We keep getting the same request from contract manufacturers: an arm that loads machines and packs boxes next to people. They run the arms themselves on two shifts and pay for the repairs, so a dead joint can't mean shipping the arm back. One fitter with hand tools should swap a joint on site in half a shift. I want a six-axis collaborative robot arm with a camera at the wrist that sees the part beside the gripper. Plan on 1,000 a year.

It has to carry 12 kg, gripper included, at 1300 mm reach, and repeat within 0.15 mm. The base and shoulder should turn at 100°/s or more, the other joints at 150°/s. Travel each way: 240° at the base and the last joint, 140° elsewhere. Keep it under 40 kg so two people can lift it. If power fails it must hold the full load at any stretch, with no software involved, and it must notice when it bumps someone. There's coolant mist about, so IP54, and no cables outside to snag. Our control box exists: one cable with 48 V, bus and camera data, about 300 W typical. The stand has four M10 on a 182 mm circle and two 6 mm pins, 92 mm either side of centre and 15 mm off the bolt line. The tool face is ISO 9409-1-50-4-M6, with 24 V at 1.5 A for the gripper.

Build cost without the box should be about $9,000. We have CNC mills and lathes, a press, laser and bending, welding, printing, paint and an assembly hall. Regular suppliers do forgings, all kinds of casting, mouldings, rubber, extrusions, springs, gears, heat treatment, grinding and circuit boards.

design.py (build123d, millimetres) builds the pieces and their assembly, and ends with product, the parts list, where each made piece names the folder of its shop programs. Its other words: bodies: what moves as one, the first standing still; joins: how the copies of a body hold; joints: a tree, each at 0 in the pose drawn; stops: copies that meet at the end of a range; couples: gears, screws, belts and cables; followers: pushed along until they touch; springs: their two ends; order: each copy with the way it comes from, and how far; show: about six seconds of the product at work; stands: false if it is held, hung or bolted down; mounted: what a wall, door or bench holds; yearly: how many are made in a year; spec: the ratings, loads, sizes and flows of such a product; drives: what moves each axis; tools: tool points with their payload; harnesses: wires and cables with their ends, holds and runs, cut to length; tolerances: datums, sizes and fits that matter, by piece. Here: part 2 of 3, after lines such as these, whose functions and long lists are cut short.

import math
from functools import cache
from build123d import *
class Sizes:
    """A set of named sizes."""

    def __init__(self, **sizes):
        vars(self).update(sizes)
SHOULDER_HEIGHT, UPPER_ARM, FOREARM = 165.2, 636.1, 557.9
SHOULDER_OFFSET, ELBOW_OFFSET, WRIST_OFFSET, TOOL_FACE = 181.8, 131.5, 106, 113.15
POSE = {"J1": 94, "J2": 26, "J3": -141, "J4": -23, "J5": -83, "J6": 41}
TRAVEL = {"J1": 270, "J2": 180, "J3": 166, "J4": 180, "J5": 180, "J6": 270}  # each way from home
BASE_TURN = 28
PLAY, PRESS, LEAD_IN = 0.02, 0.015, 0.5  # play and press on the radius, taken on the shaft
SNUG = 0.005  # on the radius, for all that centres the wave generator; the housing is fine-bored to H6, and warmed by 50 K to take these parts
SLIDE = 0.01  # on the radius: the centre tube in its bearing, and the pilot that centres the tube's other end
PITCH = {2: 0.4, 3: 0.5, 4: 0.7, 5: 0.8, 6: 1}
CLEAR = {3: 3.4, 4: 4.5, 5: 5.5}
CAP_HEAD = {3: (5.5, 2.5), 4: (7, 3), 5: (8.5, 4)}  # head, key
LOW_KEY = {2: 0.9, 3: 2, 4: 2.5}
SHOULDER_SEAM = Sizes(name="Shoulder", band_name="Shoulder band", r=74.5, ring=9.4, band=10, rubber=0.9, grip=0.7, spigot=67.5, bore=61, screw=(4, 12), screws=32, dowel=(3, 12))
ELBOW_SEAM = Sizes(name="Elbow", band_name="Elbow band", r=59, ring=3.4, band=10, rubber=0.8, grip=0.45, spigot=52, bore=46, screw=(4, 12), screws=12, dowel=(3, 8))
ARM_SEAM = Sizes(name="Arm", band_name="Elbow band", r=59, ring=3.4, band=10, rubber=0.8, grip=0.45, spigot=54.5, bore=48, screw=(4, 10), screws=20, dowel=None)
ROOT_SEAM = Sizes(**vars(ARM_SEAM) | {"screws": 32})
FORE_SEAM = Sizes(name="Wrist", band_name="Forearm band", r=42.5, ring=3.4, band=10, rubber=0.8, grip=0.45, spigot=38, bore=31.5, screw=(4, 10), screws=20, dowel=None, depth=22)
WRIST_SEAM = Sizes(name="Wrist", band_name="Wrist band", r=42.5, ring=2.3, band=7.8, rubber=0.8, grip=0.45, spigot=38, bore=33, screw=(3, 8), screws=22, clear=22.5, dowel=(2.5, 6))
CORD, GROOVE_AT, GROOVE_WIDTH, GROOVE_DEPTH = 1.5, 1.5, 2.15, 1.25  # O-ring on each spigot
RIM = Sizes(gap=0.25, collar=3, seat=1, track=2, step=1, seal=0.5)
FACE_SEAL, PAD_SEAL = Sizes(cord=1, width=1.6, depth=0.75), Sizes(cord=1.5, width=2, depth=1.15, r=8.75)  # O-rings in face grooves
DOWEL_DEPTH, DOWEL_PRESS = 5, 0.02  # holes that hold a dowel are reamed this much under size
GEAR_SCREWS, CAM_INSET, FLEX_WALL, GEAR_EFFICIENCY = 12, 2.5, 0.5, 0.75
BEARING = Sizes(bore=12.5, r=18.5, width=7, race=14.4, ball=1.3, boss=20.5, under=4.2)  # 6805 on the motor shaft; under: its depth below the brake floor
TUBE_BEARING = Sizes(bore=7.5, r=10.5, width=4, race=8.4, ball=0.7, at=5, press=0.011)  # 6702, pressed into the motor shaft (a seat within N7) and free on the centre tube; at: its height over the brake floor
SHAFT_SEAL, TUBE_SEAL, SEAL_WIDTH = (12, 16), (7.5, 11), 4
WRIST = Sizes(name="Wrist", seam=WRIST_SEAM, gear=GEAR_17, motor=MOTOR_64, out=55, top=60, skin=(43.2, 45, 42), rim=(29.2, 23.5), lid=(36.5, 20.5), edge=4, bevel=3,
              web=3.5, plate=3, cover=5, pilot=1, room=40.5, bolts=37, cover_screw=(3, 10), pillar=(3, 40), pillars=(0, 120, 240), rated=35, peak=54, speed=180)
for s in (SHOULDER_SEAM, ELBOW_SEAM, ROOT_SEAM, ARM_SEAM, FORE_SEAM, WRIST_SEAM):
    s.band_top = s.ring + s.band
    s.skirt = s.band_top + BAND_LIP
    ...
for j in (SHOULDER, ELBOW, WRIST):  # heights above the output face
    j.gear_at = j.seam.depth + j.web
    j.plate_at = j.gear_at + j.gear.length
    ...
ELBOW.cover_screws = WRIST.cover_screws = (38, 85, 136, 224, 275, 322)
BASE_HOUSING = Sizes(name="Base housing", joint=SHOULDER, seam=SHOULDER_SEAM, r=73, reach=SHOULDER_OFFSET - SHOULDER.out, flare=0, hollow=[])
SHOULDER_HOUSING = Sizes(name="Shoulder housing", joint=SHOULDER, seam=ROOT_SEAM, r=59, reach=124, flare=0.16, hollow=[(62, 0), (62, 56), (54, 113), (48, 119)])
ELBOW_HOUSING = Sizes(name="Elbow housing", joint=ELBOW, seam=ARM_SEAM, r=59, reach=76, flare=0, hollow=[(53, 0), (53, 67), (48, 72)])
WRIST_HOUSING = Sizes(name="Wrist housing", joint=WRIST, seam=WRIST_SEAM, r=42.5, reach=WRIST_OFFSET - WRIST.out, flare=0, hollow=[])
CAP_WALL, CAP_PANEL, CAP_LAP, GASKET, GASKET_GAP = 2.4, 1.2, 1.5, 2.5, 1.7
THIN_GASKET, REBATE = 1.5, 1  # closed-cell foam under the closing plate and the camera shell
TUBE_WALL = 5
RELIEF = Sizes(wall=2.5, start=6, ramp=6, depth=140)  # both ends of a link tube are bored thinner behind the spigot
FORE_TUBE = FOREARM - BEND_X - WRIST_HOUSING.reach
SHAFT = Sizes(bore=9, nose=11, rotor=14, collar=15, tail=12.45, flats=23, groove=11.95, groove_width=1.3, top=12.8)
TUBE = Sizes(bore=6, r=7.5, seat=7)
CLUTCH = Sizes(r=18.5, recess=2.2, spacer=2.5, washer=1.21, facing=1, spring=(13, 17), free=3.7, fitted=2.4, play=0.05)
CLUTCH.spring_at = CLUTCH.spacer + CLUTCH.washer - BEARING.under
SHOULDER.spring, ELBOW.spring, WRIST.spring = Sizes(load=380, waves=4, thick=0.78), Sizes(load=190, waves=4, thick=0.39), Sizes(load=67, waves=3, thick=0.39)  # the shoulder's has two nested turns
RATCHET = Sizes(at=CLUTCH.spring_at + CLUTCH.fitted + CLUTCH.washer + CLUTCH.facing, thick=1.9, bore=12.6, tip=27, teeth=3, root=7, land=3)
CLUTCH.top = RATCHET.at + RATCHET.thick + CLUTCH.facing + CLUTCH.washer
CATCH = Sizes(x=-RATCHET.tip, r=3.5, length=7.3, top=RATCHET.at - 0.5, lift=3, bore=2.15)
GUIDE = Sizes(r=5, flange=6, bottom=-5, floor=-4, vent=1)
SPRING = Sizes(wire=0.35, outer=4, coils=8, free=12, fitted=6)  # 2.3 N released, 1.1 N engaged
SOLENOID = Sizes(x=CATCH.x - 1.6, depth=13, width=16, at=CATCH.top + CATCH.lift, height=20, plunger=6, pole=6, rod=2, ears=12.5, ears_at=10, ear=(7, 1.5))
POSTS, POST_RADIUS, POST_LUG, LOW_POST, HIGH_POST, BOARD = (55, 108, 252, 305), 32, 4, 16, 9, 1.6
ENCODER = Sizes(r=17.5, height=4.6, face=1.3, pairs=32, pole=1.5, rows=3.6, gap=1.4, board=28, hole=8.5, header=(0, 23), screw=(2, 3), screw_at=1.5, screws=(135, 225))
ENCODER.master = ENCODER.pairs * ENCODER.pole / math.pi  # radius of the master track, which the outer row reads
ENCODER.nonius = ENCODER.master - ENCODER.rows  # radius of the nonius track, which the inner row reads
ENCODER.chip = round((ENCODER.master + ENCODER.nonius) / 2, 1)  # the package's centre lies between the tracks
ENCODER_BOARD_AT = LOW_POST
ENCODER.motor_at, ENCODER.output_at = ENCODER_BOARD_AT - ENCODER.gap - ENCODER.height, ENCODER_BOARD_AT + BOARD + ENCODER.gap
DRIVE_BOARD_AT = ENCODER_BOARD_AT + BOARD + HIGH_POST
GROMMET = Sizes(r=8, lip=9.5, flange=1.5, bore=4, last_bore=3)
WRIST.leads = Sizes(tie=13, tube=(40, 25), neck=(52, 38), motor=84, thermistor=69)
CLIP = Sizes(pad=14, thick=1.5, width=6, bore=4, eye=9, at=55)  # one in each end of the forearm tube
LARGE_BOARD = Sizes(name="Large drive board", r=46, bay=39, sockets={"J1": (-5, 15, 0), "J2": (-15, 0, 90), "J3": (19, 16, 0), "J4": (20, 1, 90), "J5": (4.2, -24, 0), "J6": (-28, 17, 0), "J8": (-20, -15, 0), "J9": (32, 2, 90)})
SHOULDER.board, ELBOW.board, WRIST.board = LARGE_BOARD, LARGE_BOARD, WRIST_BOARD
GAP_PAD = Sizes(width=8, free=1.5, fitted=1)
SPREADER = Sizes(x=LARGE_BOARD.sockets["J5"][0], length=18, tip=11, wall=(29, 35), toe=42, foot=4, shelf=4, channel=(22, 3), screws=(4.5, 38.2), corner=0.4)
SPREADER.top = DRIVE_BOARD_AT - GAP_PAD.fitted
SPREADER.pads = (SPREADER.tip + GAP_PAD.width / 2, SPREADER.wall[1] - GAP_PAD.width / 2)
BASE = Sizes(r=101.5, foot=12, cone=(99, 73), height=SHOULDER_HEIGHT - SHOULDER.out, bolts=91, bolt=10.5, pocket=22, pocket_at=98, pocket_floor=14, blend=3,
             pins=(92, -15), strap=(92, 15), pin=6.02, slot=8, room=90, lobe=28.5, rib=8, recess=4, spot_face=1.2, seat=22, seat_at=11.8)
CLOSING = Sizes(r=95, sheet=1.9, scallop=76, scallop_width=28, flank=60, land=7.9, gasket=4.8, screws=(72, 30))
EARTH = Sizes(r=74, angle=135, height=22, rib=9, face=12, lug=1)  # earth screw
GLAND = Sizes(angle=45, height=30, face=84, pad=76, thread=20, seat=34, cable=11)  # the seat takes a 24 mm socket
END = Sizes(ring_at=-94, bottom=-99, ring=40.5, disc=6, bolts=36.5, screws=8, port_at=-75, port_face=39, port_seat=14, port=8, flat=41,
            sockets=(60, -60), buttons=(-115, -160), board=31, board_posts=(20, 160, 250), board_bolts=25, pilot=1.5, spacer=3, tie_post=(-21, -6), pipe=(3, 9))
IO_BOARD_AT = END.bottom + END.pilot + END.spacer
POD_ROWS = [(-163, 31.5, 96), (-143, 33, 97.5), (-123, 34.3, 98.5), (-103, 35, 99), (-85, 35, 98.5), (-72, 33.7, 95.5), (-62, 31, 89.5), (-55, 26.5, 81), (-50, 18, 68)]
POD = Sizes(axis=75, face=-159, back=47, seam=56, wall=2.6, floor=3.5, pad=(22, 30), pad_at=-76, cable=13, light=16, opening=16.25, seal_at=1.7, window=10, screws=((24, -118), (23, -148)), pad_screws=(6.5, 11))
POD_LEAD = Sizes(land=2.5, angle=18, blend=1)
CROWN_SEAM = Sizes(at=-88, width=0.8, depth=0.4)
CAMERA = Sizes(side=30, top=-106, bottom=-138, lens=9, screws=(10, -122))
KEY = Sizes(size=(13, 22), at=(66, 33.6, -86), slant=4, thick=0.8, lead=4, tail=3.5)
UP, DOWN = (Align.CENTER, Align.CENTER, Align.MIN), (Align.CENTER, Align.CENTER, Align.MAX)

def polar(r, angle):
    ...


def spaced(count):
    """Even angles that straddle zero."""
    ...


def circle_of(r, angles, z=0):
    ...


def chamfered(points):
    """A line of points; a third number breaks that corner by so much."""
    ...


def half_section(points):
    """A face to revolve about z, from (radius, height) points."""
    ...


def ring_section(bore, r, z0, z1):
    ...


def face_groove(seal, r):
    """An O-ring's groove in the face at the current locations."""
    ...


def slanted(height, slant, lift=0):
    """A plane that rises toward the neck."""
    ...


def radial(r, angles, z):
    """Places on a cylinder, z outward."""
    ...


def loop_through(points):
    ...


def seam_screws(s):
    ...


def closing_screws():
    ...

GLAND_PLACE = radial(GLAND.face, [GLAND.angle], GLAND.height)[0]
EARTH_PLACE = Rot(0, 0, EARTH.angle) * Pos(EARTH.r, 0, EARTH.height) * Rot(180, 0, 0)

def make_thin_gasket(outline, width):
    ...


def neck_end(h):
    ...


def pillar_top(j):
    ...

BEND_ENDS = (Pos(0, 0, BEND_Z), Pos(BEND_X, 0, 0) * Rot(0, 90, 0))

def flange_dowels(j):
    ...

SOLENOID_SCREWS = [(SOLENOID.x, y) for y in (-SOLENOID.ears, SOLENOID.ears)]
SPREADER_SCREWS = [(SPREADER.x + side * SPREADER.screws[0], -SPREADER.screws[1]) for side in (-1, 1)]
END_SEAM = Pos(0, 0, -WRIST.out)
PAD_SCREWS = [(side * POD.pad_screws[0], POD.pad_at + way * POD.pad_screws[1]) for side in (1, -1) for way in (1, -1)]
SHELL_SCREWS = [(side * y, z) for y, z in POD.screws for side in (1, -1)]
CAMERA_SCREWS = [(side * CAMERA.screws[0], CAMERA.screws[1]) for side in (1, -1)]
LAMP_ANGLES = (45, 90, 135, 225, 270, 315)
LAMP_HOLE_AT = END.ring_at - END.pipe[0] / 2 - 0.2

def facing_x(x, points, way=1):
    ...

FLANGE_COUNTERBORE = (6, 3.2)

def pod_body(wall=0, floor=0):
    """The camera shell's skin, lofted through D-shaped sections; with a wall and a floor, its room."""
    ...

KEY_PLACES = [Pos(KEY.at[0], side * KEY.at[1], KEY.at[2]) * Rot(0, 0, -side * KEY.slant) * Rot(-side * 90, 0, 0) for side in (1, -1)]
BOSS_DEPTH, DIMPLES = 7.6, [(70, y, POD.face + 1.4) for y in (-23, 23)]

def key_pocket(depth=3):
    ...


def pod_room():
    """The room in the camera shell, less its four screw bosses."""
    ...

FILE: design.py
def pod_skin():
    """The shell as a solid, with the seam that runs round under its crown."""
    body, under = pod_body(), pod_body(CROWN_SEAM.depth)
    with BuildPart() as seam:
        with Locations((POD.axis, 0, CROWN_SEAM.at)):
            Box(100, 100, CROWN_SEAM.width)
        add(under, mode=Mode.SUBTRACT)
    with BuildPart() as skin:
        add(body)
        add(seam.part, mode=Mode.SUBTRACT)
    return skin.part


def light_bore():
    """The ring light's opening, from outside inward: its mouth, both ends of the blend, and the lead-in's end."""
    corner, top, angle = POD.face + POD_LEAD.land, POD.face + POD.floor + 1, math.radians(POD_LEAD.angle)
    tangent = POD_LEAD.blend * math.tan(angle / 2)
    along, out = polar(tangent, POD_LEAD.angle)
    return [(POD.opening, POD.face - 1), (POD.opening, corner - tangent), (POD.opening + out, corner + along), (POD.opening + (top - corner) * math.tan(angle), top)]


def make_camera_shell():
    skin, room, pocket = pod_skin(), pod_room(), key_pocket()
    mouth, land, cone, top = light_bore()
    with BuildPart() as shell:
        add(skin)
        add(room, mode=Mode.SUBTRACT)
        with BuildSketch(Plane.XZ.shift_origin((POD.axis, 0, 0))):
            with BuildLine():
                Polyline(cone, top, (0, top[1]), (0, mouth[1]), mouth, land)
                RadiusArc(land, cone, POD_LEAD.blend)
            make_face()
        revolve(axis=Axis((POD.axis, 0, 0), (0, 0, 1)), mode=Mode.SUBTRACT)
        with Locations(DIMPLES):
            Cylinder(2, 3, align=DOWN, mode=Mode.SUBTRACT)
        with Locations(KEY_PLACES):
            add(pocket, mode=Mode.SUBTRACT)
    return shell.part


def pod_outline():
    """The shell's outline at its seam, in y and z."""
    side = [(half - 0.1, z) for z, half, _ in POD_ROWS]
    side[0] = (side[0][0] + 0.2, POD.face)
    with BuildSketch() as outline:
        with BuildLine():
            arc = ThreePointArc(side[0], side[2], side[4])
            for end in (side[6], side[8]):
                arc = TangentArc(arc @ 1, end, tangent=arc % 1)
            mirror(about=Plane.YZ)
            for y, z in (side[0], side[-1]):
                Line((-y, z), (y, z))
        make_face()
        fillet(outline.vertices().group_by(Axis.Y)[-1], 10)
        fillet(outline.vertices().group_by(Axis.Y)[0], 4)
    return outline.sketch


POD_POCKETS = [(-82, 46, 44), (-145, 34, 18)]  # middle, width and height
POD_POCKET_FLOOR, POD_SADDLE, POD_CORNER, POD_EDGE, POD_LAND = POD.back + 3, (30, 22), 4.5, 2.5, 3.3


def make_camera_gasket():
    return make_thin_gasket(pod_outline(), POD_LAND - 0.2)


def make_camera_bracket():
    outline = pod_outline()
    with BuildPart() as bracket:
        extrude(Plane.YZ.offset(POD.back) * outline, POD.seam - POD.back, dir=(1, 0, 0))
        chamfer(bracket.faces().sort_by(Axis.X)[0].edges(), POD_EDGE)
        with BuildSketch(Plane.YZ.offset(POD.seam - REBATE)):
            add(outline)
            offset(amount=-POD_LAND, mode=Mode.SUBTRACT)
        extrude(amount=REBATE, mode=Mode.SUBTRACT)
        with BuildSketch(Plane.YZ.offset(END.flat)):
            with Locations((0, POD.pad_at)):
                RectangleRounded(*POD.pad, 2)
        extrude(amount=POD.back - END.flat)
        with BuildSketch(Plane.YZ.offset(POD.seam)):  # the saddle that the camera is screwed to
            with Locations((0, CAMERA.screws[1])):
                RectangleRounded(*POD_SADDLE, 2)
        extrude(amount=POD.axis - CAMERA.side / 2 - POD.seam)
        with BuildSketch(Plane.YZ.offset(POD_POCKET_FLOOR)):
            for z, width, height in POD_POCKETS:
                with Locations((0, z)):
                    RectangleRounded(width, height, POD_CORNER)
        extrude(amount=10, mode=Mode.SUBTRACT)
        with Locations(facing_x(POD.back, PAD_SCREWS + SHELL_SCREWS + CAMERA_SCREWS)):
            Hole(CLEAR[3] / 2)
        with Locations(facing_x(POD.back, [(0, POD.pad_at)])):
            Hole(POD.cable / 2)
        with Locations(facing_x(END.flat, [(0, POD.pad_at)])):
            face_groove(PAD_SEAL, PAD_SEAL.r)
    return bracket.part


# ================================================================ Bought parts
def key_socket(key, top, depth):
    extrude(Face(Wire.make_polygon([(*polar(key / math.sqrt(3), a), top) for a in range(0, 360, 60)])), depth, dir=(0, 0, -1), mode=Mode.SUBTRACT)


def make_cap_screw(d, length):
    head, key = CAP_HEAD[d]
    with BuildPart() as screw:
        revolve(half_section([(0, -length), (d / 2, -length, 0.12 * d), (d / 2, 0), (head / 2, 0), (head / 2, d, 0.08 * d), (0, d)]), Axis.Z)
        key_socket(key, d, 0.55 * d)
    return screw.part


def make_countersunk_screw(d, length):
    with BuildPart() as screw:
        revolve(half_section([(0, -length), (d / 2, -length, 0.1 * d), (d / 2, -0.62 * d), (1.12 * d, 0), (0, 0)]), Axis.Z)
        key_socket(LOW_KEY[d], 0, 0.44 * d)
    return screw.part


def make_button_screw(d, length):
    with BuildPart() as screw:
        with BuildSketch(Plane.XZ):
            with BuildLine():
                Polyline((0.42 * d, 0.55 * d), (0, 0.55 * d), (0, -length), (0.38 * d, -length), (d / 2, 0.12 * d - length), (d / 2, 0), (0.95 * d, 0), (0.95 * d, 0.08 * d))
                RadiusArc((0.42 * d, 0.55 * d), (0.95 * d, 0.08 * d), d)
            make_face()
        revolve(axis=Axis.Z)
        key_socket(LOW_KEY[d], 0.55 * d, 0.33 * d)
    return screw.part


def make_set_screw(d, length):
    with BuildPart() as screw:
        revolve(half_section([(0, -length), (d / 2, -length, 0.12 * d), (d / 2, 0), (0, 0)]), Axis.Z)
        key_socket(LOW_KEY[d], 0, length / 2)
    return screw.part


def make_tapping_screw(d, length):
    with BuildPart() as screw:
        revolve(half_section([(0, -length), (0.1 * d, -length), (d / 2, 0.8 * d - length), (d / 2, 0), (0.95 * d, 0), (0.95 * d, 0.83 * d, 0.3 * d), (0, 0.83 * d)]), Axis.Z)
        with BuildSketch(Plane.XY.offset(0.4 * d)):
            Rectangle(d, 0.2 * d)
            Rectangle(0.2 * d, d)
        extrude(amount=d, mode=Mode.SUBTRACT)
    return screw.part


def make_dowel(d, length):
    with BuildPart() as pin:
        revolve(half_section([(0, 0), (d / 2, 0, 0.1 * d), (d / 2, length, 0.1 * d), (0, length)]), Axis.Z)
    return pin.part


STANDOFF = {3: (5, 4.8, 7), 4: (7, 5.8, 8)}  # across flats, stud, depth of thread


def make_standoff(d, length):
    flats, stud, thread = STANDOFF[d]
    with BuildPart() as standoff:
        with BuildSketch():
            RegularPolygon(flats / 2, 6, major_radius=False)
        extrude(amount=length)
        Cylinder(d / 2, stud, align=DOWN)
        with Locations((0, 0, length)):
            Cylinder(d / 2, thread, align=DOWN, mode=Mode.SUBTRACT)
    return standoff.part


def make_ring(bore, r, height):
    """Washers, facings and spacers."""
    with BuildPart() as ring:
        revolve(ring_section(bore, r, 0, height), Axis.Z)
    return ring.part


def make_wave_spring(s):
    rise = CLUTCH.fitted + 0.1 - s.thick
    inner, outer = (loop_through([(*polar(r, a), (rise + polar(rise, s.waves * a)[0]) / 2) for a in range(0, 360, 15)]).edge() for r in CLUTCH.spring)
    with BuildPart() as spring:
        add(Solid.extrude(Face.make_surface_from_curves(inner, outer), (0, 0, s.thick)))
    return spring.part


def hub_screws(seat):
    return radial(seat + ENCODER.screw[1], ENCODER.screws, ENCODER.screw_at)


def make_encoder_ring(seat, opening=None):
    """A magnet disc on a hub for a seat of that radius; on the motor shaft the disc reaches in over the shaft's end."""
    bore, hub, back, top = seat + SLIDE, seat + ENCODER.screw[1], ENCODER.height - ENCODER.face, ENCODER.height
    inside = [(opening, top, 0.2), (opening, back), (bore, back)] if opening else [(bore, top, 0.3)]
    with BuildPart() as ring:
        revolve(half_section([(bore, 0, 0.3), (hub, 0, 0.2), (hub, back), (ENCODER.r, back), (ENCODER.r, top, 0.2), *inside]), Axis.Z)
        with Locations(hub_screws(seat)):
            Cylinder(ENCODER.screw[0] / 2, ENCODER.screw[1] + 1, align=DOWN, mode=Mode.SUBTRACT)
    return ring.part


def make_bearing_ring(b, inner):
    """The outer ring is drawn with the row of balls that runs in the inner ring's groove"""
    r, width = b.race + 0.05 * (not inner), b.width
    with BuildPart() as ring:
        with BuildSketch(Plane.XZ):
            with BuildLine():
                race = ThreePointArc((r, width / 2 - b.ball), (r - 0.45 * b.ball, width / 2), (r, width / 2 + b.ball))
                back = b.bore if inner else b.r
                Polyline(race @ 0, *chamfered([(r, 0), (back, 0, 0.3), (back, width, 0.3), (r, width)]), race @ 1)
            make_face()
        revolve(axis=Axis.Z)
    return ring.part


def make_lip_seal(bore, r):
    with BuildPart() as seal:
        revolve(half_section([(bore - 0.1, 0.8), (bore + 0.7, 0.5), (bore + 1.2, 3), (r - 1, 3), (r - 1, 0), (r, 0, 0.3), (r, SEAL_WIDTH, 0.3), (bore + 0.6, SEAL_WIDTH)]), Axis.Z)
    return seal.part


def make_o_ring(inside, cord=CORD):
    with BuildPart() as ring:
        Torus(inside + cord / 2, cord / 2)
    return ring.part


def make_reducer_case(g):
    """Outer ring of the crossed roller bearing, with the hat-shaped flexspline."""
    flex, brim = g.spline - 0.2, g.length - 1
    with BuildPart() as case:
        revolve(half_section([(flex - FLEX_WALL, CAM_INSET), (flex, CAM_INSET), (flex, brim - FLEX_WALL), (g.hub + 0.05, brim - FLEX_WALL), *reversed(raceway(g, 0.05)),
                              (g.hub + 0.05, g.length - g.outer), (g.r - SNUG, g.length - g.outer, LEAD_IN), (g.r - SNUG, g.length, LEAD_IN), (g.hub + 1, g.length), (g.hub + 1, brim), (flex - FLEX_WALL, brim)]), Axis.Z)
        with Locations(circle_of(g.bolts, spaced(GEAR_SCREWS))):
            Hole(CLEAR[g.screw[0]] / 2)
    return case.part


def raceway(g, gap=0):
    middle = g.length - g.outer / 2 - 1
    return [(g.hub + gap, middle - 3), (g.hub + 3 + gap, middle), (g.hub + gap, middle + 3)]


def hub_thread(g):
    return 2 * g.hub_screw[0] + 2


def make_reducer_output(j):
    """Circular spline and inner ring of the crossed roller bearing."""
    g = j.gear
    with BuildPart() as output:
        revolve(half_section([(g.spline, 0, LEAD_IN), (g.hub - SLIDE, 0, LEAD_IN), (g.hub - SLIDE, RIM.collar), (g.hub, RIM.collar), *raceway(g), (g.hub, g.length - 2.5), (g.spline + 1, g.length - 2.5), (g.spline + 1, g.cam + 3), (g.spline, g.cam + 3)]), Axis.Z)
        with Locations(circle_of(g.hub_bolts, spaced(g.hub_screws))):
            Cylinder(g.hub_screw[0] / 2, hub_thread(g), align=UP, mode=Mode.SUBTRACT)
        with Locations(flange_dowels(j)[1]):
            Cylinder(j.seam.dowel[0] / 2 + PLAY, DOWEL_DEPTH, align=UP, mode=Mode.SUBTRACT)
    return output.part


def make_wave_generator(g):
    r, hub = g.spline - 0.25 - FLEX_WALL, SHAFT.nose + 3
    with BuildPart() as cam:
        revolve(half_section([(SHAFT.nose, 0, 0.3), (r, 0, LEAD_IN), (r, g.cam, LEAD_IN), (hub, g.cam), (hub, g.cam + 4.5), (SHAFT.nose, g.cam + 4.5, 0.2)]), Axis.Z)
    return cam.part


def make_stator(m):
    with BuildPart() as stator:
        revolve(half_section([(m.bore, 0), (m.r - PLAY, 0, 0.3), (m.r - PLAY, m.stack, 0.3), (m.bore, m.stack)]), Axis.Z)
        revolve(half_section([(m.bore + 1, -m.turns, 1), (m.r - 1.5, -m.turns, 1), (m.r - 1.5, m.stack + m.turns, 1), (m.bore + 1, m.stack + m.turns, 1)]), Axis.Z)  # potted end turns
    return stator.part


def make_rotor(m):
    with BuildPart() as rotor:
        revolve(half_section([(SHAFT.rotor, 0, LEAD_IN), (m.bore - 0.5, 0), (m.bore - 0.5, m.stack + 0.5), (SHAFT.rotor, m.stack + 0.5)]), Axis.Z)
        if m.bore > 25:  # the larger rotors are relieved between hub and yoke
            revolve(ring_section(SHAFT.rotor + 3, m.bore - 6, 4, m.stack + 1), Axis.Z, mode=Mode.SUBTRACT)
    return rotor.part


def make_retaining_ring():
    with BuildPart() as ring:
        with BuildSketch():
            Circle(SHAFT.groove + 2.8)
            Circle(SHAFT.groove, mode=Mode.SUBTRACT)
            with Locations((0, SHAFT.groove)):
                Rectangle(2, 8, mode=Mode.SUBTRACT)
        extrude(amount=1.2)
    return ring.part


def make_solenoid():
    with BuildPart() as solenoid:
        with Locations((SOLENOID.x, 0, SOLENOID.ears_at)):
            Box(SOLENOID.ear[0], 2 * SOLENOID.ears + SOLENOID.ear[0], SOLENOID.ear[1], align=UP)
        with Locations((SOLENOID.x, 0, SOLENOID.at)):
            Box(SOLENOID.depth, SOLENOID.width, SOLENOID.height, align=UP)
            Hole(SOLENOID.rod / 2 + 0.05)
        with Locations((SOLENOID.x, 0, SOLENOID.at + SOLENOID.pole)):
            Cylinder(SOLENOID.plunger / 2 + 0.05, SOLENOID.height, align=UP, mode=Mode.SUBTRACT)
        with Locations(SOLENOID_SCREWS):
            Hole(CLEAR[3] / 2)
    return solenoid.part


def make_plunger():
    """Drawn seated on its pole. Its tail stands out, to free the brake by hand."""
    with BuildPart() as plunger:
        Cylinder(SOLENOID.rod / 2, CATCH.lift + SOLENOID.pole, align=UP)
        with Locations((0, 0, CATCH.lift + SOLENOID.pole)):
            Cylinder(SOLENOID.plunger / 2, SOLENOID.height - SOLENOID.pole + 1, align=UP)
    return plunger.part


def make_stacking_connector():
    with BuildPart() as connector:
        Box(6, 3.4, HIGH_POST, align=UP)
    return connector.part


def make_gap_pad():
    with BuildPart() as pad:
        Box(SPREADER.length, GAP_PAD.width, GAP_PAD.free, align=UP)
    return pad.part


def make_grommet(d):
    # Drawn without the slit that the bundle is laid in by
    g, bore = GROMMET, d / 2
    with BuildPart() as grommet:
        revolve(half_section([(bore, -g.flange), (g.lip, -g.flange, 1), (g.lip, 0), (g.r, 0), (g.r, BOARD), (g.lip, BOARD), (g.lip, BOARD + g.flange, 1), (bore, BOARD + g.flange)]), Axis.Z)
    return grommet.part


def make_cable_clip():
    # Drawn shut, without its latch
    wall = WRIST_SEAM.r - RELIEF.wall
    with BuildPart() as clip:
        with BuildSketch():
            Circle(wall)
            Circle(wall - CLIP.thick, mode=Mode.SUBTRACT)
            Rectangle(wall + 1, CLIP.pad, align=(Align.MIN, Align.CENTER), mode=Mode.INTERSECT)
        extrude(amount=CLIP.pad / 2, both=True)
        with BuildSketch():
            with Locations((wall - CLIP.eye, 0)):
                Circle(CLIP.bore / 2 + CLIP.thick)
                Rectangle(CLIP.eye - 1, 2 * CLIP.thick, align=(Align.MIN, Align.CENTER))
                Circle(CLIP.bore / 2, mode=Mode.SUBTRACT)
        extrude(amount=CLIP.width / 2, both=True)
    return clip.part


def make_gland():
    with BuildPart() as gland:
        revolve(half_section([(0, -10), (GLAND.thread / 2, -10, 1), (GLAND.thread / 2, 0), (11, 0), (11, 26, 3), (0, 26)]), Axis.Z)
        for z, height in ((0, 4), (15, 7)):
            with BuildSketch(Plane.XY.offset(z)):
                RegularPolygon(11.5, 6, major_radius=False)
            extrude(amount=height)
        Hole(GLAND.cable / 2)
    return gland.part


PORT_LENGTH = 8


def make_tool_socket(pins):
    with BuildPart() as socket:
        revolve(half_section([(0, -PORT_LENGTH), (END.port / 2, -PORT_LENGTH), (END.port / 2, 0), (5.5, 0), (5.5, 4.5, 0.5), (4, 4.5), (4, 1), (2.8, 1), (2.8, 4), (0, 4)]), Axis.Z)
        with Locations(circle_of(1.8, spaced(pins), 4)):
            Cylinder(0.4, 3, align=DOWN, mode=Mode.SUBTRACT)
    return socket.part


def make_button():
    with BuildPart() as button:
        revolve(half_section([(0, -PORT_LENGTH), (END.port / 2, -PORT_LENGTH), (END.port / 2, 0), (6, 0), (6, 2.5, 0.5), (4, 2.5), (4, 3.5, 0.4), (0, 3.5)]), Axis.Z)
    return button.part


def make_key():
    with BuildPart() as key:
        with BuildSketch():
            RectangleRounded(*KEY.size, 4)
        extrude(amount=KEY.thick)
        Box(3, 1, KEY.tail, align=DOWN)
    return key.part


LIGHT_TOP = POD.face + 10


def make_camera():
    with BuildPart() as camera:
        with Locations((POD.axis, 0, CAMERA.bottom)):
            Box(CAMERA.side, CAMERA.side, CAMERA.top - CAMERA.bottom, align=UP)
            chamfer(camera.edges().filter_by(Axis.Z), 1.5)
            Cylinder(CAMERA.lens + 2, CAMERA.bottom - LIGHT_TOP, align=DOWN)
            Cylinder(CAMERA.lens, CAMERA.bottom - LIGHT_TOP + 6, align=DOWN)
        with Locations(facing_x(POD.axis - CAMERA.side / 2, CAMERA_SCREWS)):
            Cylinder(1.5, 5, align=UP, mode=Mode.SUBTRACT)
    return camera.part


def make_ring_light():
    floor, low, high = POD.opening - GROOVE_DEPTH, POD.seal_at - 1, POD.seal_at + 1
    groove = [(POD.light, low), (floor, low), (floor, high), (POD.light, high)]
    with BuildPart() as light:
        revolve(half_section([(POD.window + 0.2, 0), (POD.light, 0, 0.3), *groove, (POD.light, 10), (CAMERA.lens, 10), (CAMERA.lens, 2.3), (POD.window + 0.2, 2.3)]), Axis.Z)
    return light.part


def make_light_pipe():
    with BuildPart() as pipe:
        Cylinder(END.pipe[0] / 2 - PLAY, END.pipe[1], align=DOWN)
    return pipe.part


def make_window():
    with BuildPart() as window:
        Cylinder(POD.window, 2, align=UP)
    return window.part


# ================================================================ Frames: z points to the cap, x along the neck
ACROSS = Rot(0, -90, 0) * Rot(180, 0, 0)
FOOT = Rot(0, 0, BASE_TURN)
AT_J1 = FOOT * Pos(0, 0, SHOULDER_HEIGHT) * Rot(0, 0, POSE["J1"])
AT_J2 = AT_J1 * Pos(SHOULDER_OFFSET, 0, 0) * Rot(0, 90, 0) * Rot(0, 0, 180 + POSE["J2"])
AT_J3 = AT_J2 * Pos(UPPER_ARM, 0, 0) * Rot(0, 0, 180)
AT_BEND = AT_J3 * Pos(0, 0, -ELBOW_OFFSET) * Rot(0, 0, 180 + POSE["J3"])
AT_J4 = AT_BEND * Pos(FOREARM, 0, 0) * Rot(0, 180, 0)
AT_J5 = AT_J4 * Rot(0, 0, POSE["J4"]) * Pos(0, 0, -WRIST_OFFSET) * ACROSS
AT_J6 = AT_J5 * Rot(0, 0, POSE["J5"]) * Pos(0, 0, -WRIST_OFFSET) * ACROSS
AT_TOOL = AT_J6 * Rot(0, 0, 180 + POSE["J6"])
FLIP = Rot(180, 0, 0)
# Each joint: its housing and frame, the link that carries them, the link on its output, and the spigot in its flange
AXES = {
    "J1": Sizes(housing=BASE_HOUSING, frame=AT_J1, link="turret", output="base", spigot=FOOT * Pos(0, 0, BASE.height), way=-1),
    "J2": Sizes(housing=SHOULDER_HOUSING, frame=AT_J2, link="upper arm", output="turret", spigot=AT_J1 * neck_end(BASE_HOUSING), way=-1),
    "J3": Sizes(housing=ELBOW_HOUSING, frame=AT_J3, link="upper arm", output="forearm", spigot=AT_BEND * BEND_ENDS[0], way=1),
    "J4": Sizes(housing=WRIST_HOUSING, frame=AT_J4, link="forearm", output="wrist 1", spigot=AT_J5 * neck_end(WRIST_HOUSING), way=1),
    "J5": Sizes(housing=WRIST_HOUSING, frame=AT_J5, link="wrist 1", output="wrist 2", spigot=AT_J6 * neck_end(WRIST_HOUSING), way=1),
    "J6": Sizes(housing=WRIST_HOUSING, frame=AT_J6, link="wrist 2", output="end module", spigot=AT_TOOL * END_SEAM, way=1),
}

# ================================================================ Parts list, places and order of assembly
PIECES, PLACES, BODIES = {}, {}, {"base": []}
JOINS, JOINTS, INNER_JOINTS, COUPLES, FOLLOWERS, STOPS, SPRINGS, DRIVES, ORDER, HARNESSES = ([] for _ in range(10))
GREY, DARK, SILVER, BRIGHT = "#77787a paint", "#626365 plastic", "#cfd0d2 paint", "aluminium"
FOAM = "#626365 foam"
CAST, BAR, SHAFT_STEEL = "aluminium A356", "aluminium 6061-T6", "alloy steel 42CrMo4"


def point(place, *p):
    return [round(v, 4) for v in (place * Pos(*p)).position]


def way(place, *d):
    return [round(v, 6) for v in ((place * Pos(*d)).position - place.position).normalized()]


def made(name, material, finish, **words):
    PIECES[name] = {"folder": name.lower().replace(" ", "_"), "material": material, "finish": finish, **words}
    return name


def bought(name, sold_as, **words):
    PIECES[name] = {"bought": sold_as, **words}
    return name


def thread(d, place, length, male=False, pitch=None):
    return {"male": male, "d": d, "pitch": pitch or PITCH[d], "from": point(place, 0, 0, 0), "to": point(place, 0, 0, length)}


def place(name, body, *places):
    """Enters copies of a piece on a body, and gives their names."""
    known = PLACES.setdefault(name, [])
    names = [f"{name}-{len(known) + k + 1}" for k in range(len(places))]
    known.extend(places)
    BODIES.setdefault(body, []).extend(names)
    return names


def put(steps, names, frame, direction, travel):
    steps.append({"put": names, "from": way(frame, *direction), "travel": travel})
    return names


def put_along(steps, names, frame, *moves):
    steps.append({"put": names, "path": [[length * v for v in way(frame, *direction)] for direction, length in moves]})
    return names


def put_group(steps, name, inner, frame, direction, travel):
    steps.append({"group": name, "steps": inner})
    put(steps, ["@" + name], frame, direction, travel)


def join(how, one, *others):
    JOINS.extend([other, one, how] for other in others)


SCREW_KINDS = {"Cap": "ISO4762 M", "Countersunk": "ISO10642 M", "Button": "ISO7380 M", "Set": "ISO4026 M", "Tapping": "TAPPING "}
ABOVE, BELOW, AHEAD, BEHIND = (0, 0, 1), (0, 0, -1), (1, 0, 0), (-1, 0, 0)


def screw_in(steps, kind, size, body, places, sunk=2):
    """Screws with parallel axes go in at one step. Those in metal, but for the earth screw, carry a dry locking patch; those in outer covers and seams a sealing coat under the head."""
    label = f"{size[0]}x{size[1]}"
    name = bought(f"{kind} screw {'M' * (kind != 'Tapping')}{label}", SCREW_KINDS[kind] + label, finish="blackened steel")
    return put(steps, place(name, body, *places), places[0], ABOVE, size[1] + sunk)


def dowel(size, body, *places):
    return place(bought(f"Dowel {size[0]}x{size[1]}", f"ISO2338 {size[0]}x{size[1]}"), body, *places)


def standoffs(size, body, places):
    d, length = size
    name = bought(f"Standoff M{d}x{length}", f"hexagon pillar M{d} x {length}, male and female", material="brass C360", finish="nickel",
                  threads=[thread(d, Location(), -STANDOFF[d][1], True), thread(d, Pos(0, 0, length), -STANDOFF[d][2])])
    return place(name, body, *places)


def spacers(length, body, places):
    return place(bought(f"Spacer {length} mm", f"nylon spacer 3.2 x 6 x {length}", material="PA6", finish="white plastic"), body, *places)


def o_ring(name, inside, cord, body, spot):
    return place(bought(name, f"ORING {2 * inside:g}x{cord}", material="rubber NBR", finish="black rubber"), body, spot)


def fit_o_ring(steps, s, body, seam):
    steps.append({"put": o_ring(f"{s.name} O-ring", s.spigot - GROOVE_DEPTH, CORD, body, seam * Pos(0, 0, GROOVE_AT + GROOVE_WIDTH / 2)), "in_place": "opened"})


def fit_face_seal(steps, name, seal, r, body, face):
    """Greased into the groove of a face that looks along z."""
    put(steps, o_ring(name, r - seal.cord / 2, seal.cord, body, face * Pos(0, 0, -seal.depth / 2)), face, ABOVE, 15)


def close_seam(s, body, seam):
    """Radial screws, then the band that covers them."""
    for spot in seam_screws(s):
        screw_in(ORDER, "Countersunk", s.screw, body, [seam * spot])
    band = place(made(s.band_name, "rubber NBR", "#3c3c3e rubber"), body, seam)
    # The band waits beside its groove while the seam is closed, and is then stretched into it
    ORDER.append({"put": band, "in_place": "opened"})
    return band[0]

def fit_drive_train(axis, a, steps):
    """Motor, shaft, bearings, reducer and output flange."""
    j, rotor_body = a.housing.joint, axis + " rotor"
    g, m, size, face = j.gear, j.motor, j.name, a.frame * Pos(0, 0, -j.out)
    at = lambda z: face * Pos(0, 0, z)
    motor = f"frameless servo motor {2 * m.r:g} x {m.stack}, 48 V, {m.torque} N m, {m.constant} N m/A, with thermistor"
    reducer = f"strain wave reducer SHG-{g.size}-{g.ratio}-2SH with crossed roller bearing"
    stator, = put(steps, place(bought(f"{size} stator", motor, grams=m.grams[0], finish="copper"), a.link, at(j.stack_at)), face, BELOW, j.deck)
    a.cover, = put(steps, place(made(f"{size} motor cover", BAR, BRIGHT), a.link, face), face, ABOVE, 80)
    screw_in(steps, "Cap", j.cover_screw, a.link, [face * p for p in circle_of(j.bolts, j.cover_screws, j.floor)])
    # The wave washer is drawn flat, at its fitted height
    washer = bought("Wave washer", "wave spring washer 31 x 36.6 for bearing preload", material="spring steel", finish="blackened steel", flexible=True, grams=1)
    put(steps, place(washer, a.link, at(j.floor - BEARING.under - 0.05)), face, BELOW, j.floor)

    shaft, = place(made(f"{size} motor shaft", SHAFT_STEEL, "steel"), rotor_body, face)
    spindle = [{"put": [shaft]}]
    # The centre tube's bearing is pressed in first, by its outer ring, while the bare shaft stands on the anvil
    steady, spot = "sealed ball bearing 6702 C3, 15 x 21 x 4", at(j.floor + TUBE_BEARING.at)
    rings = place(bought("Tube bearing outer ring", steady, finish="steel"), rotor_body, spot) + place(bought("Tube bearing inner ring", steady, finish="steel"), a.output, spot)
    join("press", shaft, put(spindle, rings, face, ABOVE, 20)[0])
    rotor, = put(spindle, place(bought(f"{size} rotor", motor, grams=m.grams[1], finish="nickel"), rotor_body, at(j.stack_at - 0.5)), face, ABOVE, 60)
    for z, side in ((j.floor - BEARING.under - BEARING.width, ABOVE), (j.ledge - BEARING.width, BELOW)):
        rings = place(bought("Bearing inner ring", "BEARING 6805"), rotor_body, at(z)) + place(bought("Bearing outer ring", "BEARING 6805"), a.link, at(z))
        join("press", shaft, put(spindle, rings, face, side, 45)[0])
    join("glue", shaft, rings[0])  # the front bearing is pressed on wet with retaining compound, so the wave generator can't push the shaft out of it
    put_group(steps, axis + " spindle", spindle, face, BELOW, j.floor + 15)

    plate, = place(made(f"{size} seal plate", BAR, BRIGHT), a.link, face)
    wall = [{"put": [plate]}]
    seal = bought("Shaft seal", "radial shaft seal 24 x 32 x 4 NBR", material="rubber NBR", finish="black rubber")
    join("press", plate, a.shell, *put(wall, place(seal, a.link, at(j.seal_at)), face, ABOVE, 15))
    fit_face_seal(wall, f"{size} plate O-ring", FACE_SEAL, g.seals[1], a.link, at(j.plate_at) * FLIP)
    put_group(steps, axis + " seal plate", wall, face, BELOW, j.ledge)
    join("glue", plate, rings[1])  # retaining compound: the front bearing takes the wave generator's thrust both ways, and the rear one floats

    hub_holes = circle_of(g.hub_bolts, spaced(g.hub_screws))
    case, = place(bought(f"{size} reducer case", reducer, grams=g.grams[0], finish="steel"), a.link, at(j.gear_at))
    output, = place(bought(f"{size} reducer output", reducer, grams=g.grams[1], finish="steel", threads=[thread(g.hub_screw[0], p, hub_thread(g)) for p in hub_holes]), a.output, a.spigot * Pos(0, 0, j.gear_at))
    cam, = place(bought(f"{size} wave generator", reducer, grams=g.grams[2], finish="steel"), rotor_body, at(j.cam_at))
    put(steps, [case, output, cam], face, BELOW, j.ledge)
    screw_in(steps, "Cap", g.screw, a.link, [face * p * FLIP for p in circle_of(g.bolts, spaced(GEAR_SCREWS), j.plate_at - g.outer)])
    seal = bought("Tube seal", "radial shaft seal 15 x 22 x 4 NBR", material="rubber NBR", finish="black rubber")
    join("press", cam, shaft, *put(steps, place(seal, rotor_body, at(j.cam_at + 0.5)), face, BELOW, 20))
    seal = bought(f"{size} running seal", f"radial shaft seal {2 * j.track} x {2 * j.mouth} x {SEAL_WIDTH} NBR, thin section, without spring", material="rubber NBR", finish="black rubber")
    join("press", a.shell, *put(steps, place(seal, a.link, at(j.lip_at)), face, BELOW, 20))  # packed with grease behind the lip

    flange, = place(made(f"{size} output flange", BAR, BRIGHT), a.output, a.spigot)
    hub, pin = [{"put": [flange]}], j.seam.dowel
    tube, = put(hub, place(made(f"{size} centre tube", SHAFT_STEEL, "steel"), a.output, a.spigot), face, ABOVE, 15)
    pins = [a.spigot * Pos(*spot, z) for spot, z in zip(flange_dowels(j), (j.gear_at - pin[1], j.seam.depth))]
    join("press", flange, tube, *put(hub, dowel(pin, a.output, *pins), face, ABOVE, 15))
    fit_face_seal(hub, f"{size} flange O-ring", FACE_SEAL, g.seals[0], a.output, a.spigot * Pos(0, 0, j.gear_at))
    put_group(steps, axis + " output", hub, face, BELOW, j.floor + 20)
    screw_in(steps, "Cap", g.hub_screw, a.output, [a.spigot * Pos(0, 0, j.seam.depth) * p * FLIP for p in hub_holes])

    JOINS.extend([[stator, a.shell, "glue"], [rotor, shaft, "glue"]])
    line = {"at": point(a.frame, 0, 0, 0), "axis": way(face, *ABOVE)}
    on, moves = (a.link, a.output)[::a.way]
    JOINTS.append({"name": axis, "type": "hinge", "on": on, "moves": moves, **line, "range": [-TRAVEL[axis] - POSE[axis], TRAVEL[axis] - POSE[axis]]})
    INNER_JOINTS.append({"name": rotor_body, "type": "hinge", "on": a.link, "moves": rotor_body, **line})
    COUPLES.append({"follows": rotor_body, "drive": axis, "ratio": a.way * (g.ratio + 1), "between": [cam, output], "unit": True})
    DRIVES.append({"joint": axis, "by": [stator, rotor], "rated": j.rated, "peak": j.peak, "speed": j.speed, "brake": True})
    a.stator, a.shaft = stator, shaft


def fit_brake(axis, a, steps):
    """Drawn released: the solenoid holds the catch pin under the ratchet. The motor eases a tooth off the pin to release."""
    j, floor = a.housing.joint, a.floor
    rotor_body, ratchet_body, pin_body, plunger_body = (f"{axis} {n}" for n in ("rotor", "slip", "catch", "plunger"))
    at = lambda h, x=0: floor * Pos(x, 0, h)
    lower = lambda name, body, spot: put(steps, place(name, body, spot), floor, ABOVE, 70)[0]
    washer = made("Clutch washer", "spring steel", "steel")
    facing = bought("Friction facing", "moulded friction facing 25.2 x 37 x 1", material="bakelite", finish="dark grey")
    spring = bought(f"{j.name} clutch spring", f"wave spring washer 26 x 34, {CLUTCH.free} free, {j.spring.load} N at {CLUTCH.fitted}", material="spring steel", finish="blackened steel", flexible=True)
    lower(bought("Clutch spacer", "spacer ring 25 x 28 x 2.5", material="steel C45", finish="steel"), rotor_body, at(-BEARING.under))
    lower(washer, rotor_body, at(CLUTCH.spring_at - CLUTCH.washer))
    lower(spring, rotor_body, at(CLUTCH.spring_at - 0.05))
    lower(washer, rotor_body, at(CLUTCH.spring_at + CLUTCH.fitted))
    lower(facing, rotor_body, at(RATCHET.at - CLUTCH.facing))
    ratchet = lower(made("Ratchet", SHAFT_STEEL, "steel"), ratchet_body, at(RATCHET.at))
    lining = lower(facing, rotor_body, at(RATCHET.at + RATCHET.thick))
    lower(washer, rotor_body, at(CLUTCH.top - CLUTCH.washer))
    join("snap", a.shaft, lower(bought("Retaining ring", "circlip DIN 471 25 x 1.2", material="spring steel", finish="blackened steel", flexible=True), rotor_body, at(CLUTCH.top)))

    join("press", a.cover, lower(made("Pin guide", "phosphor bronze", "bronze"), a.link, at(0, CATCH.x)))
    lifter = lower(made("Brake spring", "spring steel", "steel"), a.link, at(GUIDE.floor, CATCH.x))
    pin = lower(made("Catch pin", SHAFT_STEEL, "steel"), pin_body, at(0, CATCH.x))
    ears = lambda h: [floor * Pos(*p, h) for p in SOLENOID_SCREWS]
    put(steps, standoffs((3, SOLENOID.ears_at), a.link, ears(0)), floor, ABOVE, 70)
    unit = "push solenoid 20 x 16 x 13, 190 ohm, 3 mm stroke: pulls in with 2.5 N on a 48 V pulse, holds 5 N on 1.1 W"
    a.solenoid, = place(bought("Solenoid", unit, grams=20, finish="zinc steel"), a.link, floor)
    plunger, = place(bought("Solenoid plunger", unit, grams=3.5, finish="steel"), plunger_body, at(CATCH.top, SOLENOID.x))
    put(steps, [a.solenoid, plunger], floor, ABOVE, 70)
    screw_in(steps, "Button", (3, 6), a.link, ears(SOLENOID.ears_at + SOLENOID.ear[1]))

    up = way(floor, *ABOVE)
    INNER_JOINTS.extend([
        {"name": ratchet_body, "type": "hinge", "on": rotor_body, "moves": ratchet_body, "at": point(floor, 0, 0, RATCHET.at), "axis": up, "holds_by": [lining, ratchet]},
        # Only the live solenoid holds the pin down; without current the spring lifts it to the solenoid's face
        {"name": pin_body, "type": "slide", "on": a.link, "moves": pin_body, "at": point(floor, CATCH.x, 0, 0), "axis": up, "range": [0, CATCH.lift], "holds_by": [a.solenoid, plunger]},
        {"name": plunger_body, "type": "slide", "on": a.link, "moves": plunger_body, "at": point(floor, SOLENOID.x, 0, SOLENOID.at), "axis": up, "range": [0, CATCH.lift]}])
    FOLLOWERS.append({"joint": plunger_body, "between": [plunger, pin], "pushed": True})
    STOPS.append({"joint": pin_body, "at": CATCH.lift, "between": [pin, a.solenoid]})
    SPRINGS.append({"copy": lifter, "from": [a.link, point(floor, CATCH.x, 0, GUIDE.floor)], "to": [pin_body, point(floor, CATCH.x, 0, GUIDE.floor + SPRING.fitted)]})


def encoder_ring(name, seat, body, spot):
    sold_as = (f"axial nonius encoder ring {2 * ENCODER.r:g} x {2 * seat:.0f} on a set-screw hub, for iC-MU150, "
               f"master {ENCODER.pairs} pole pairs of {ENCODER.pole:g} mm poles read at r {ENCODER.master:.2f}, nonius {ENCODER.pairs - 1} pole pairs read at r {ENCODER.nonius:.2f}")
    threads = [thread(ENCODER.screw[0], p, -ENCODER.screw[1]) for p in hub_screws(seat)]
    return place(bought(name, sold_as, grams=12, finish="dark grey", threads=threads), body, spot)


def fit_spreader(a, steps):
    """The foot stands on heat paste. The soft pads insulate, and take up the tolerance of the board stack."""
    spreader, = put(steps, place(made("Heat spreader", "aluminium 6063-T6", BRIGHT), a.link, a.floor), a.floor, ABOVE, 70)
    screw_in(steps, "Cap", (3, 10), a.link, [a.floor * Pos(*p, SPREADER.foot) for p in SPREADER_SCREWS])
    pad = bought("Gap pad", f"self-adhesive thermal gap pad {SPREADER.length} x {GAP_PAD.width} x {GAP_PAD.free}, 5 W/mK", material="silicone", finish="grey rubber")
    join("glue", spreader, *put(steps, place(pad, a.link, *(a.floor * Pos(SPREADER.x, -y, DRIVE_BOARD_AT - GAP_PAD.free) for y in SPREADER.pads)), a.floor, ABOVE, 70))


def fit_boards(axis, a, steps):
    """Encoder rings, the two boards, and the pillars for the cap. The rings are set from the side once the boards are fast, and each joint's zero is stored when it is calibrated."""
    j, floor = a.housing.joint, a.floor
    at = lambda h, spot=(0, 0): floor * Pos(*spot, h)
    posts = lambda h: [floor * p for p in circle_of(POST_RADIUS, POSTS, h)]
    lower = lambda names: put(steps, names, floor, ABOVE, 70)
    motor_hub, output_hub = (SHAFT.tail, axis + " rotor", at(ENCODER.motor_at)), (TUBE.seat - SLIDE, a.output, at(ENCODER.output_at + ENCODER.height) * FLIP)
    lower(encoder_ring("Motor encoder ring", *motor_hub))
    lower(standoffs((3, LOW_POST), a.link, posts(0)))
    reader, = lower(place(made("Encoder board", "FR4", "green"), a.link, at(ENCODER_BOARD_AT)))
    # Header and socket, one soldered to each board, are drawn as one mated block
    connector = bought("Stacking connector", f"board-to-board connector 2 x 4, 1.27 pitch, {HIGH_POST} high", grams=0.5, finish="black plastic")
    join("solder", reader, *lower(place(connector, a.link, at(ENCODER_BOARD_AT + BOARD, ENCODER.header))))
    lower(encoder_ring("Output encoder ring", *output_hub))
    if j.board is LARGE_BOARD:
        fit_spreader(a, steps)
    lower(spacers(HIGH_POST, a.link, posts(ENCODER_BOARD_AT + BOARD)))
    a.board, = lower(place(made(j.board.name, "FR4", "green"), a.link, at(DRIVE_BOARD_AT)))
    screw_in(steps, "Button", (3, 18), a.link, posts(DRIVE_BOARD_AT + BOARD))
    for seat, body, hub in (motor_hub, output_hub):
        for spot in hub_screws(seat):
            screw_in(steps, "Set", ENCODER.screw, body, [hub * spot])
    bore = GROMMET.last_bore if axis == "J6" else GROMMET.bore
    a.grommet, = lower(place(bought(f"Grommet {bore} mm", f"split cable grommet 16 x {bore}", material="rubber EPDM", finish="black rubber"), a.link, at(DRIVE_BOARD_AT)))
    a.pillars = lower(standoffs(j.pillar, a.link, [floor * p for p in circle_of(j.bolts, j.pillars)]))


def fit_joint(axis, seam, s, link):
    """Builds a joint aside, and sets it on the arm at that seam."""
    a = AXES[axis]
    h, j = a.housing, a.housing.joint
    a.floor = a.frame * Pos(0, 0, j.floor - j.out)
    a.shell, = place(made(h.name, CAST, GREY), a.link, a.frame)
    steps = [{"put": [a.shell]}]
    for fit in (fit_drive_train, fit_brake, fit_boards):
        fit(axis, a, steps)
    fit_o_ring(steps, h.seam, a.link, a.frame * neck_end(h))
    put_group(ORDER, axis + " module", steps, a.frame, ABOVE if a.way < 0 else BEHIND, 30)
    a.band = close_seam(s, link, seam)


def fit_tube(name, s, link, seam, clips=()):
    tube = place(made(name, BAR, "#8d8e90 paint"), link, seam)
    if clips:
        steps, clip = [{"put": tube}], bought("Cable clip", "self-adhesive cable clip 4 mm", material="PA6", finish="white plastic")
        for spot, side in zip(clips, (BELOW, ABOVE)):
            join("glue", *tube, *put_along(steps, place(clip, link, spot), seam, (BEHIND, TUBE_WALL), (side, 2 * CLIP.at)))
        put_group(ORDER, name.lower(), steps, seam, ABOVE, 30)
    else:
        put(ORDER, tube, seam, ABOVE, 30)
    close_seam(s, link, seam)


def fit_cap(axis):
    a = AXES[axis]
    j = a.housing.joint
    cap, = place(made(f"{j.name} cap", "PC-ABS", DARK), a.link, a.frame)
    steps = [{"put": [cap]}]
    trim, = put(steps, place(made(f"{j.name} trim", "ABS", SILVER), a.link, a.frame), a.frame, BELOW, 20)
    gasket = place(made(f"{j.name} gasket", "foam", FOAM), a.link, a.frame * slanted(*j.rim, GASKET_GAP - GASKET).location)
    join("glue", trim, cap, *put(steps, gasket, a.frame, BELOW, 20))  # the foam is self-adhesive
    put_group(ORDER, axis + " cap", steps, a.frame, ABOVE, 80)
    screw_in(ORDER, "Button", (j.pillar[0], 8), a.link, [a.frame * p for p in circle_of(j.bolts, j.pillars, pillar_top(j) + CAP_WALL)], sunk=8)


def fit_end_module():
    """The tool flange with its board goes on last, and comes off first: every lead is long enough to be plugged in outside the body.
    Sealing compound between flange and body keeps the mist out, and is renewed each time."""
    link, at = "end module", lambda places: [AT_TOOL * p for p in places]
    body, = place(made("End body", BAR, BRIGHT), link, AT_TOOL)
    steps = [{"put": [body]}]  # light pipes and light ring are bedded in clear silicone
    pipe = bought("Light pipe", "light pipe 3 x 9", material="PC", finish="clear")
    for spot in at(radial(END.ring, LAMP_ANGLES, LAMP_HOLE_AT)):
        join("glue", body, *put(steps, place(pipe, link, spot), spot, ABOVE, 12))
    join("glue", body, *put(steps, place(made("Light ring", "PC", "#e4e8e6 plastic"), link, AT_TOOL), AT_TOOL, BELOW, 20))
    port = dict(finish="nickel", grams=5, threads=[thread(END.port, Location(), -PORT_LENGTH, True, 0.5)])
    fittings = [bought(f"Tool socket {n} pin", f"M8 panel socket, {n} pins, with leads", **port) for n in (8, 5)] + [bought("Push button", "sealed push button 24 V, with leads", **port)] * 2
    for name, spot in zip(fittings, at(radial(END.port_face, END.sockets + END.buttons, END.port_at))):
        put(steps, place(name, link, spot), spot, ABOVE, 15)

    pod = [{"put": place(made("Camera bracket", BAR, BRIGHT), link, AT_TOOL)}]
    put(pod, place(made("Camera gasket", "foam", FOAM), link, AT_TOOL * Plane.YZ.offset(POD.seam - (REBATE + THIN_GASKET) / 2).location), AT_TOOL, AHEAD, 15)
    holes = [thread(3, p, 5) for p in facing_x(POD.axis - CAMERA.side / 2, CAMERA_SCREWS)]
    camera, = put(pod, place(bought("Camera", "5 megapixel autofocus camera 5 V, 100BASE-T1 link, with leads", grams=60, finish="black plastic", threads=holes), link, AT_TOOL), AT_TOOL, AHEAD, 15)
    screw_in(pod, "Button", (3, 16), link, at(facing_x(POD.back, CAMERA_SCREWS, -1)))
    light, = put(pod, place(bought("Ring light", "diffused LED ring light 24 V 1 W, with leads", grams=10, finish="white plastic"), link, AT_TOOL * Pos(POD.axis, 0, POD.face)), AT_TOOL, BELOW, 15)
    window = place(bought("Window", "glass window 20 x 2", material="glass", finish="#20202a glass"), link, AT_TOOL * Pos(POD.axis, 0, POD.face + 0.3))
    join("glue", light, camera, *put(pod, window, AT_TOOL, BELOW, 10))
    pod.append({"put": o_ring("Light O-ring", POD.opening - GROOVE_DEPTH, CORD, link, AT_TOOL * Pos(POD.axis, 0, POD.face + POD.seal_at)), "in_place": "opened"})
    fit_face_seal(pod, "Bracket O-ring", PAD_SEAL, PAD_SEAL.r, link, *at(facing_x(END.flat, [(0, POD.pad_at)], -1)))
    put_group(steps, "camera", pod, AT_TOOL, AHEAD, 20)
    screw_in(steps, "Cap", (3, 16), link, at(facing_x(POD_POCKET_FLOOR, PAD_SCREWS)))
    shell, = place(made("Camera shell", "PC-ABS", SILVER), link, AT_TOOL)
    hood = [{"put": [shell]}]
    for spot in at(KEY_PLACES):
        join("glue", shell, *put(hood, place(bought("Membrane key", "self-adhesive membrane key 13 x 22", grams=0.5, finish="#c4c5c7 plastic"), link, spot), spot, ABOVE, 10))
    steps.append({"group": "shell", "steps": hood})
    put_along(steps, ["@shell"], AT_TOOL, (BELOW, POD.floor + 1), (AHEAD, 50))  # its last move takes it up over the O-ring, which has silicone grease
    screw_in(steps, "Tapping", (2.9, 16), link, at(facing_x(POD.back, SHELL_SCREWS, -1)))

    flange, = place(made("Tool flange", BAR, BRIGHT), link, AT_TOOL)
    lid, posts, floor = [{"put": [flange]}], lambda z: at(circle_of(END.board_bolts, END.board_posts, z)), END.bottom + END.pilot
    join("press", flange, *put(lid, dowel((3, 8), link, AT_TOOL * Pos(-END.bolts, 0, END.bottom - 4.5)), AT_TOOL, ABOVE, 15))
    put(lid, spacers(END.spacer, link, posts(floor)), AT_TOOL, ABOVE, 15)
    put(lid, place(made("IO board", "FR4", "green"), link, AT_TOOL * Pos(0, 0, IO_BOARD_AT)), AT_TOOL, ABOVE, 15)
    screw_in(lid, "Button", (3, 10), link, posts(IO_BOARD_AT + BOARD))
    END.post, = put(lid, standoffs((3, LOW_POST), link, [AT_TOOL * Pos(*END.tie_post, floor)]), AT_TOOL, ABOVE, 20)
    put_group(steps, "tool flange", lid, AT_TOOL, BELOW, 30)
    screw_in(steps, "Cap", (3, 10), link, at(p * FLIP for p in circle_of(END.bolts, spaced(END.screws), END.bottom - END.disc + FLANGE_COUNTERBORE[1])))
    fit_o_ring(steps, WRIST_SEAM, link, AT_TOOL * END_SEAM)
    put_group(ORDER, "end module", steps, AT_TOOL, BELOW, 30)
    close_seam(WRIST_SEAM, link, AT_TOOL * END_SEAM)


ORDER.append({"put": place(made("Base", CAST, "#9a9b9d paint"), "base", FOOT)})
gland = bought("Cable gland", "cable gland M20 x 1.5", material="brass C360", finish="nickel", grams=40, threads=[thread(GLAND.thread, Location(), -10, True, 1.5)])
put(ORDER, place(gland, "base", FOOT * GLAND_PLACE), FOOT * GLAND_PLACE, ABOVE, 30)
fit_o_ring(ORDER, SHOULDER_SEAM, "base", AXES["J1"].spigot)
fit_joint("J1", AXES["J1"].spigot, SHOULDER_SEAM, "base")
screw_in(ORDER, "Button", (4, 8), "base", [FOOT * EARTH_PLACE * Pos(0, 0, EARTH.lug)], sunk=EARTH.height)
fit_joint("J2", AXES["J2"].spigot, SHOULDER_SEAM, "turret")
fit_tube("Upper arm tube", ROOT_SEAM, "upper arm", AT_J2 * neck_end(SHOULDER_HOUSING))
fit_joint("J3", AT_J3 * neck_end(ELBOW_HOUSING), ARM_SEAM, "upper arm")
bend_steps = [{"put": place(made("Elbow", CAST, "#8d8e90 paint"), "forearm", AT_BEND)}]
for seam_size, bend_end in zip((ELBOW_SEAM, FORE_SEAM), BEND_ENDS):
    fit_o_ring(bend_steps, seam_size, "forearm", AT_BEND * bend_end)
put_group(ORDER, "elbow", bend_steps, AT_BEND, BELOW, 30)
close_seam(ELBOW_SEAM, "forearm", AXES["J3"].spigot)
CLIP_PLACES = [AT_BEND * BEND_ENDS[1] * Pos(0, 0, z) for z in (CLIP.at, FORE_TUBE - CLIP.at)]
fit_tube("Forearm tube", FORE_SEAM, "forearm", AT_BEND * BEND_ENDS[1], CLIP_PLACES)
fit_joint("J4", AT_J4 * neck_end(WRIST_HOUSING), WRIST_SEAM, "forearm")
fit_joint("J5", AXES["J4"].spigot, WRIST_SEAM, "wrist 1")
fit_joint("J6", AXES["J5"].spigot, WRIST_SEAM, "wrist 2")
fit_end_module()
for axis_name in AXES:
    fit_cap(axis_name)
put(ORDER, place(made("Base gasket", "foam", FOAM), "base", FOOT * Pos(0, 0, BASE.recess + (REBATE - THIN_GASKET) / 2)), FOOT, BELOW, 10)
put(ORDER, place(made("Closing plate", "aluminium 5052-H32", BRIGHT), "base", FOOT * Pos(0, 0, BASE.recess - CLOSING.sheet)), FOOT, BELOW, 10)
screw_in(ORDER, "Button", (3, 8), "base", [FOOT * Pos(x, y, BASE.recess - CLOSING.sheet) * FLIP for x, y in closing_screws()])

# ================================================================ Wiring
# 48 V comes from the control box, which holds it to 12 A without end and 30 A for seconds (6 A is typical), and goes from drive board to drive board.
# The elbow's board feeds the wrist through a slow 10 A fuse (3 A a joint at rated torque and speed, 1 A for the tool); the last board feeds the end module through 2 A.
# That fused outlet (J8) stays empty on the other boards. The arm cable's earth core ends on a screw of its own in the base.
# Each drive board feeds its motor (J5; 21, 14 and 5 A at peak) and its brake solenoid (J6; 0.25 A for 50 ms, one joint at a time, then pulsed to 0.08 A).
# It reads the winding's thermistor (J9), and both encoders through the stacking connector (12 V, 0.06 A).
# Beside the power run the two bus pairs and two 48 V stop lines, each from a safety relay of its own in the box. No processor has a part in what they do:
# STOP_A is the solenoids' only supply, and STOP_B switches on the gate drivers' supply and a second transistor in each solenoid's return.
# The stop button on the hand unit slows the motors; timed relays then open both lines and the 48 V. The box's braking shunt stays on the arm's side of its contactor.
# The I/O board makes 24 V, 3.5 A for the light (J6) and, through a 1.7 A limiter, for the two tool sockets (J3, J4). From that it makes 5 V, 2 A,
# of which the camera (J6) takes 0.6 A, the logic 0.15 and the lamps 0.1. It reads the buttons and keys (J5, J7, J8).
# The bus enters every board at its port A (J4; J2 on the I/O board) and leaves at port B (J2), so the joints are served in their order.
# The camera's data goes down a third pair of the same plugs, as single-pair Ethernet, which each board only passes on: every joint unplugs by itself.
# The wires are fine-stranded, in thin PTFE, and lie loose in one sleeve on each joint's axis, untwisted at home. Between the grommet and the centre tube's mouth
# (132 mm in J1 and J2, 108 in J3, 86 in the wrist) the full travel twists the thickest by these degrees a metre, against what it bears:
# J1 2040 of 2550, J2 1360 of 1710, J3 1540 of 2020, J4 and J5 2080 of 2990, J6 3130 of 3950. Where two wires share a pole, they are soldered into one cup of the plug.
# Each of the three pairs is twisted; its two wires are listed singly
FLEX = "{} PTFE flex {}"
BUS = [("TXP", 4, "yellow"), ("TXN", 5, "orange"), ("STOP_A", 3, "violet"), ("RXP", 1, "white"), ("RXN", 2, "blue"), ("STOP_B", 6, "grey"), ("VIDEO_P", 7, "brown"), ("VIDEO_N", 8, "pink")]  # net, far pin, colour
BUS_SOCKETS = {"a": "J2", "b": "J4"}  # a harness runs from its end a, nearer the base, to its end b


def bus_net(pin, port):
    net, far, _ = BUS[pin - 1]
    return net if far == pin else net + port


def link_wires(gauge, amps, each=1, plus="+48V", stops=True):
    """Power, with so many wires to each pole, and the bus from port B to the next board's port A."""
    power = [[net, f"a power.{pin}", f"b power.{pin}", FLEX.format(gauge, colour), amps / each] for pin, net, colour in ((1, "GND", "black"), (2, plus, "red")) for _ in range(each)]
    return power + [[net if pin == to else f"{net}B>{bus_net(to, 'A')}", f"a bus.{pin}", f"b bus.{to}", FLEX.format("AWG28", colour), 0.4 if net == "STOP_A" else 0.05]
                    for pin, (net, to, colour) in enumerate(BUS, 1) if stops or "STOP" not in net]


def plugs(end, board, power, bus):
    return {end + " power": {"board": board, "ref": power}, end + " bus": {"board": board, "ref": bus, "keyed": "label"}}


def tails(end, lengths):
    return [[end, length, f"{end} {plug}"] for length, plug in zip(lengths, ("power", "bus"))]


def tube_side(end, a, power="J1", lengths=None):
    """Ends, hold and runs where a harness leaves a centre tube through the grommet."""
    hold = {"by": a.grommet, "at": point(a.floor, 0, 0, DRIVE_BOARD_AT + BOARD / 2), "along": way(a.floor, *ABOVE)}
    return plugs(end, a.board, power, BUS_SOCKETS[end]), {end: hold}, tails(end, lengths or a.housing.joint.leads.tube)


def neck_side(end, a):
    """The same where a harness comes in from the neck, tied to a cap pillar."""
    j = a.housing.joint
    x, y = polar(j.bolts, j.pillars[0])
    hold = {"tie": a.pillars[0], "at": point(a.floor, x, y + (j.pillar[0] + 2) * (-1 if y else 1), j.leads.tie), "along": way(a.floor, 1, 0, -1)}
    if j is WRIST:
        hold["after"] = a.pillars[0]
    return plugs(end, a.board, "J3", BUS_SOCKETS[end]), {end: hold}, tails(end, j.leads.neck)


def clip_hold(k):
    # The harness is clipped into the loose tube, and its ends are threaded as tube and wrist go on
    clip, spot = f"Cable clip-{k + 1}", CLIP_PLACES[k]
    return {"by": clip, "after": clip, "at": point(spot, WRIST_SEAM.r - RELIEF.wall - CLIP.eye, 0, 0), "along": way(spot, *ABOVE)}


def on_axis(a, height):
    return point(a.spigot, 0, 0, height)


def link_harness(name, after, near, far, via, wires, **holds):
    run = {"via": ["a", *via, "b"], "cover": "braid"}
    HARNESSES.append({"name": name, "after": after, "ends": near[0] | far[0], "holds": near[1] | far[1] | holds, "runs": [run, *near[2], *far[2]], "wires": wires})
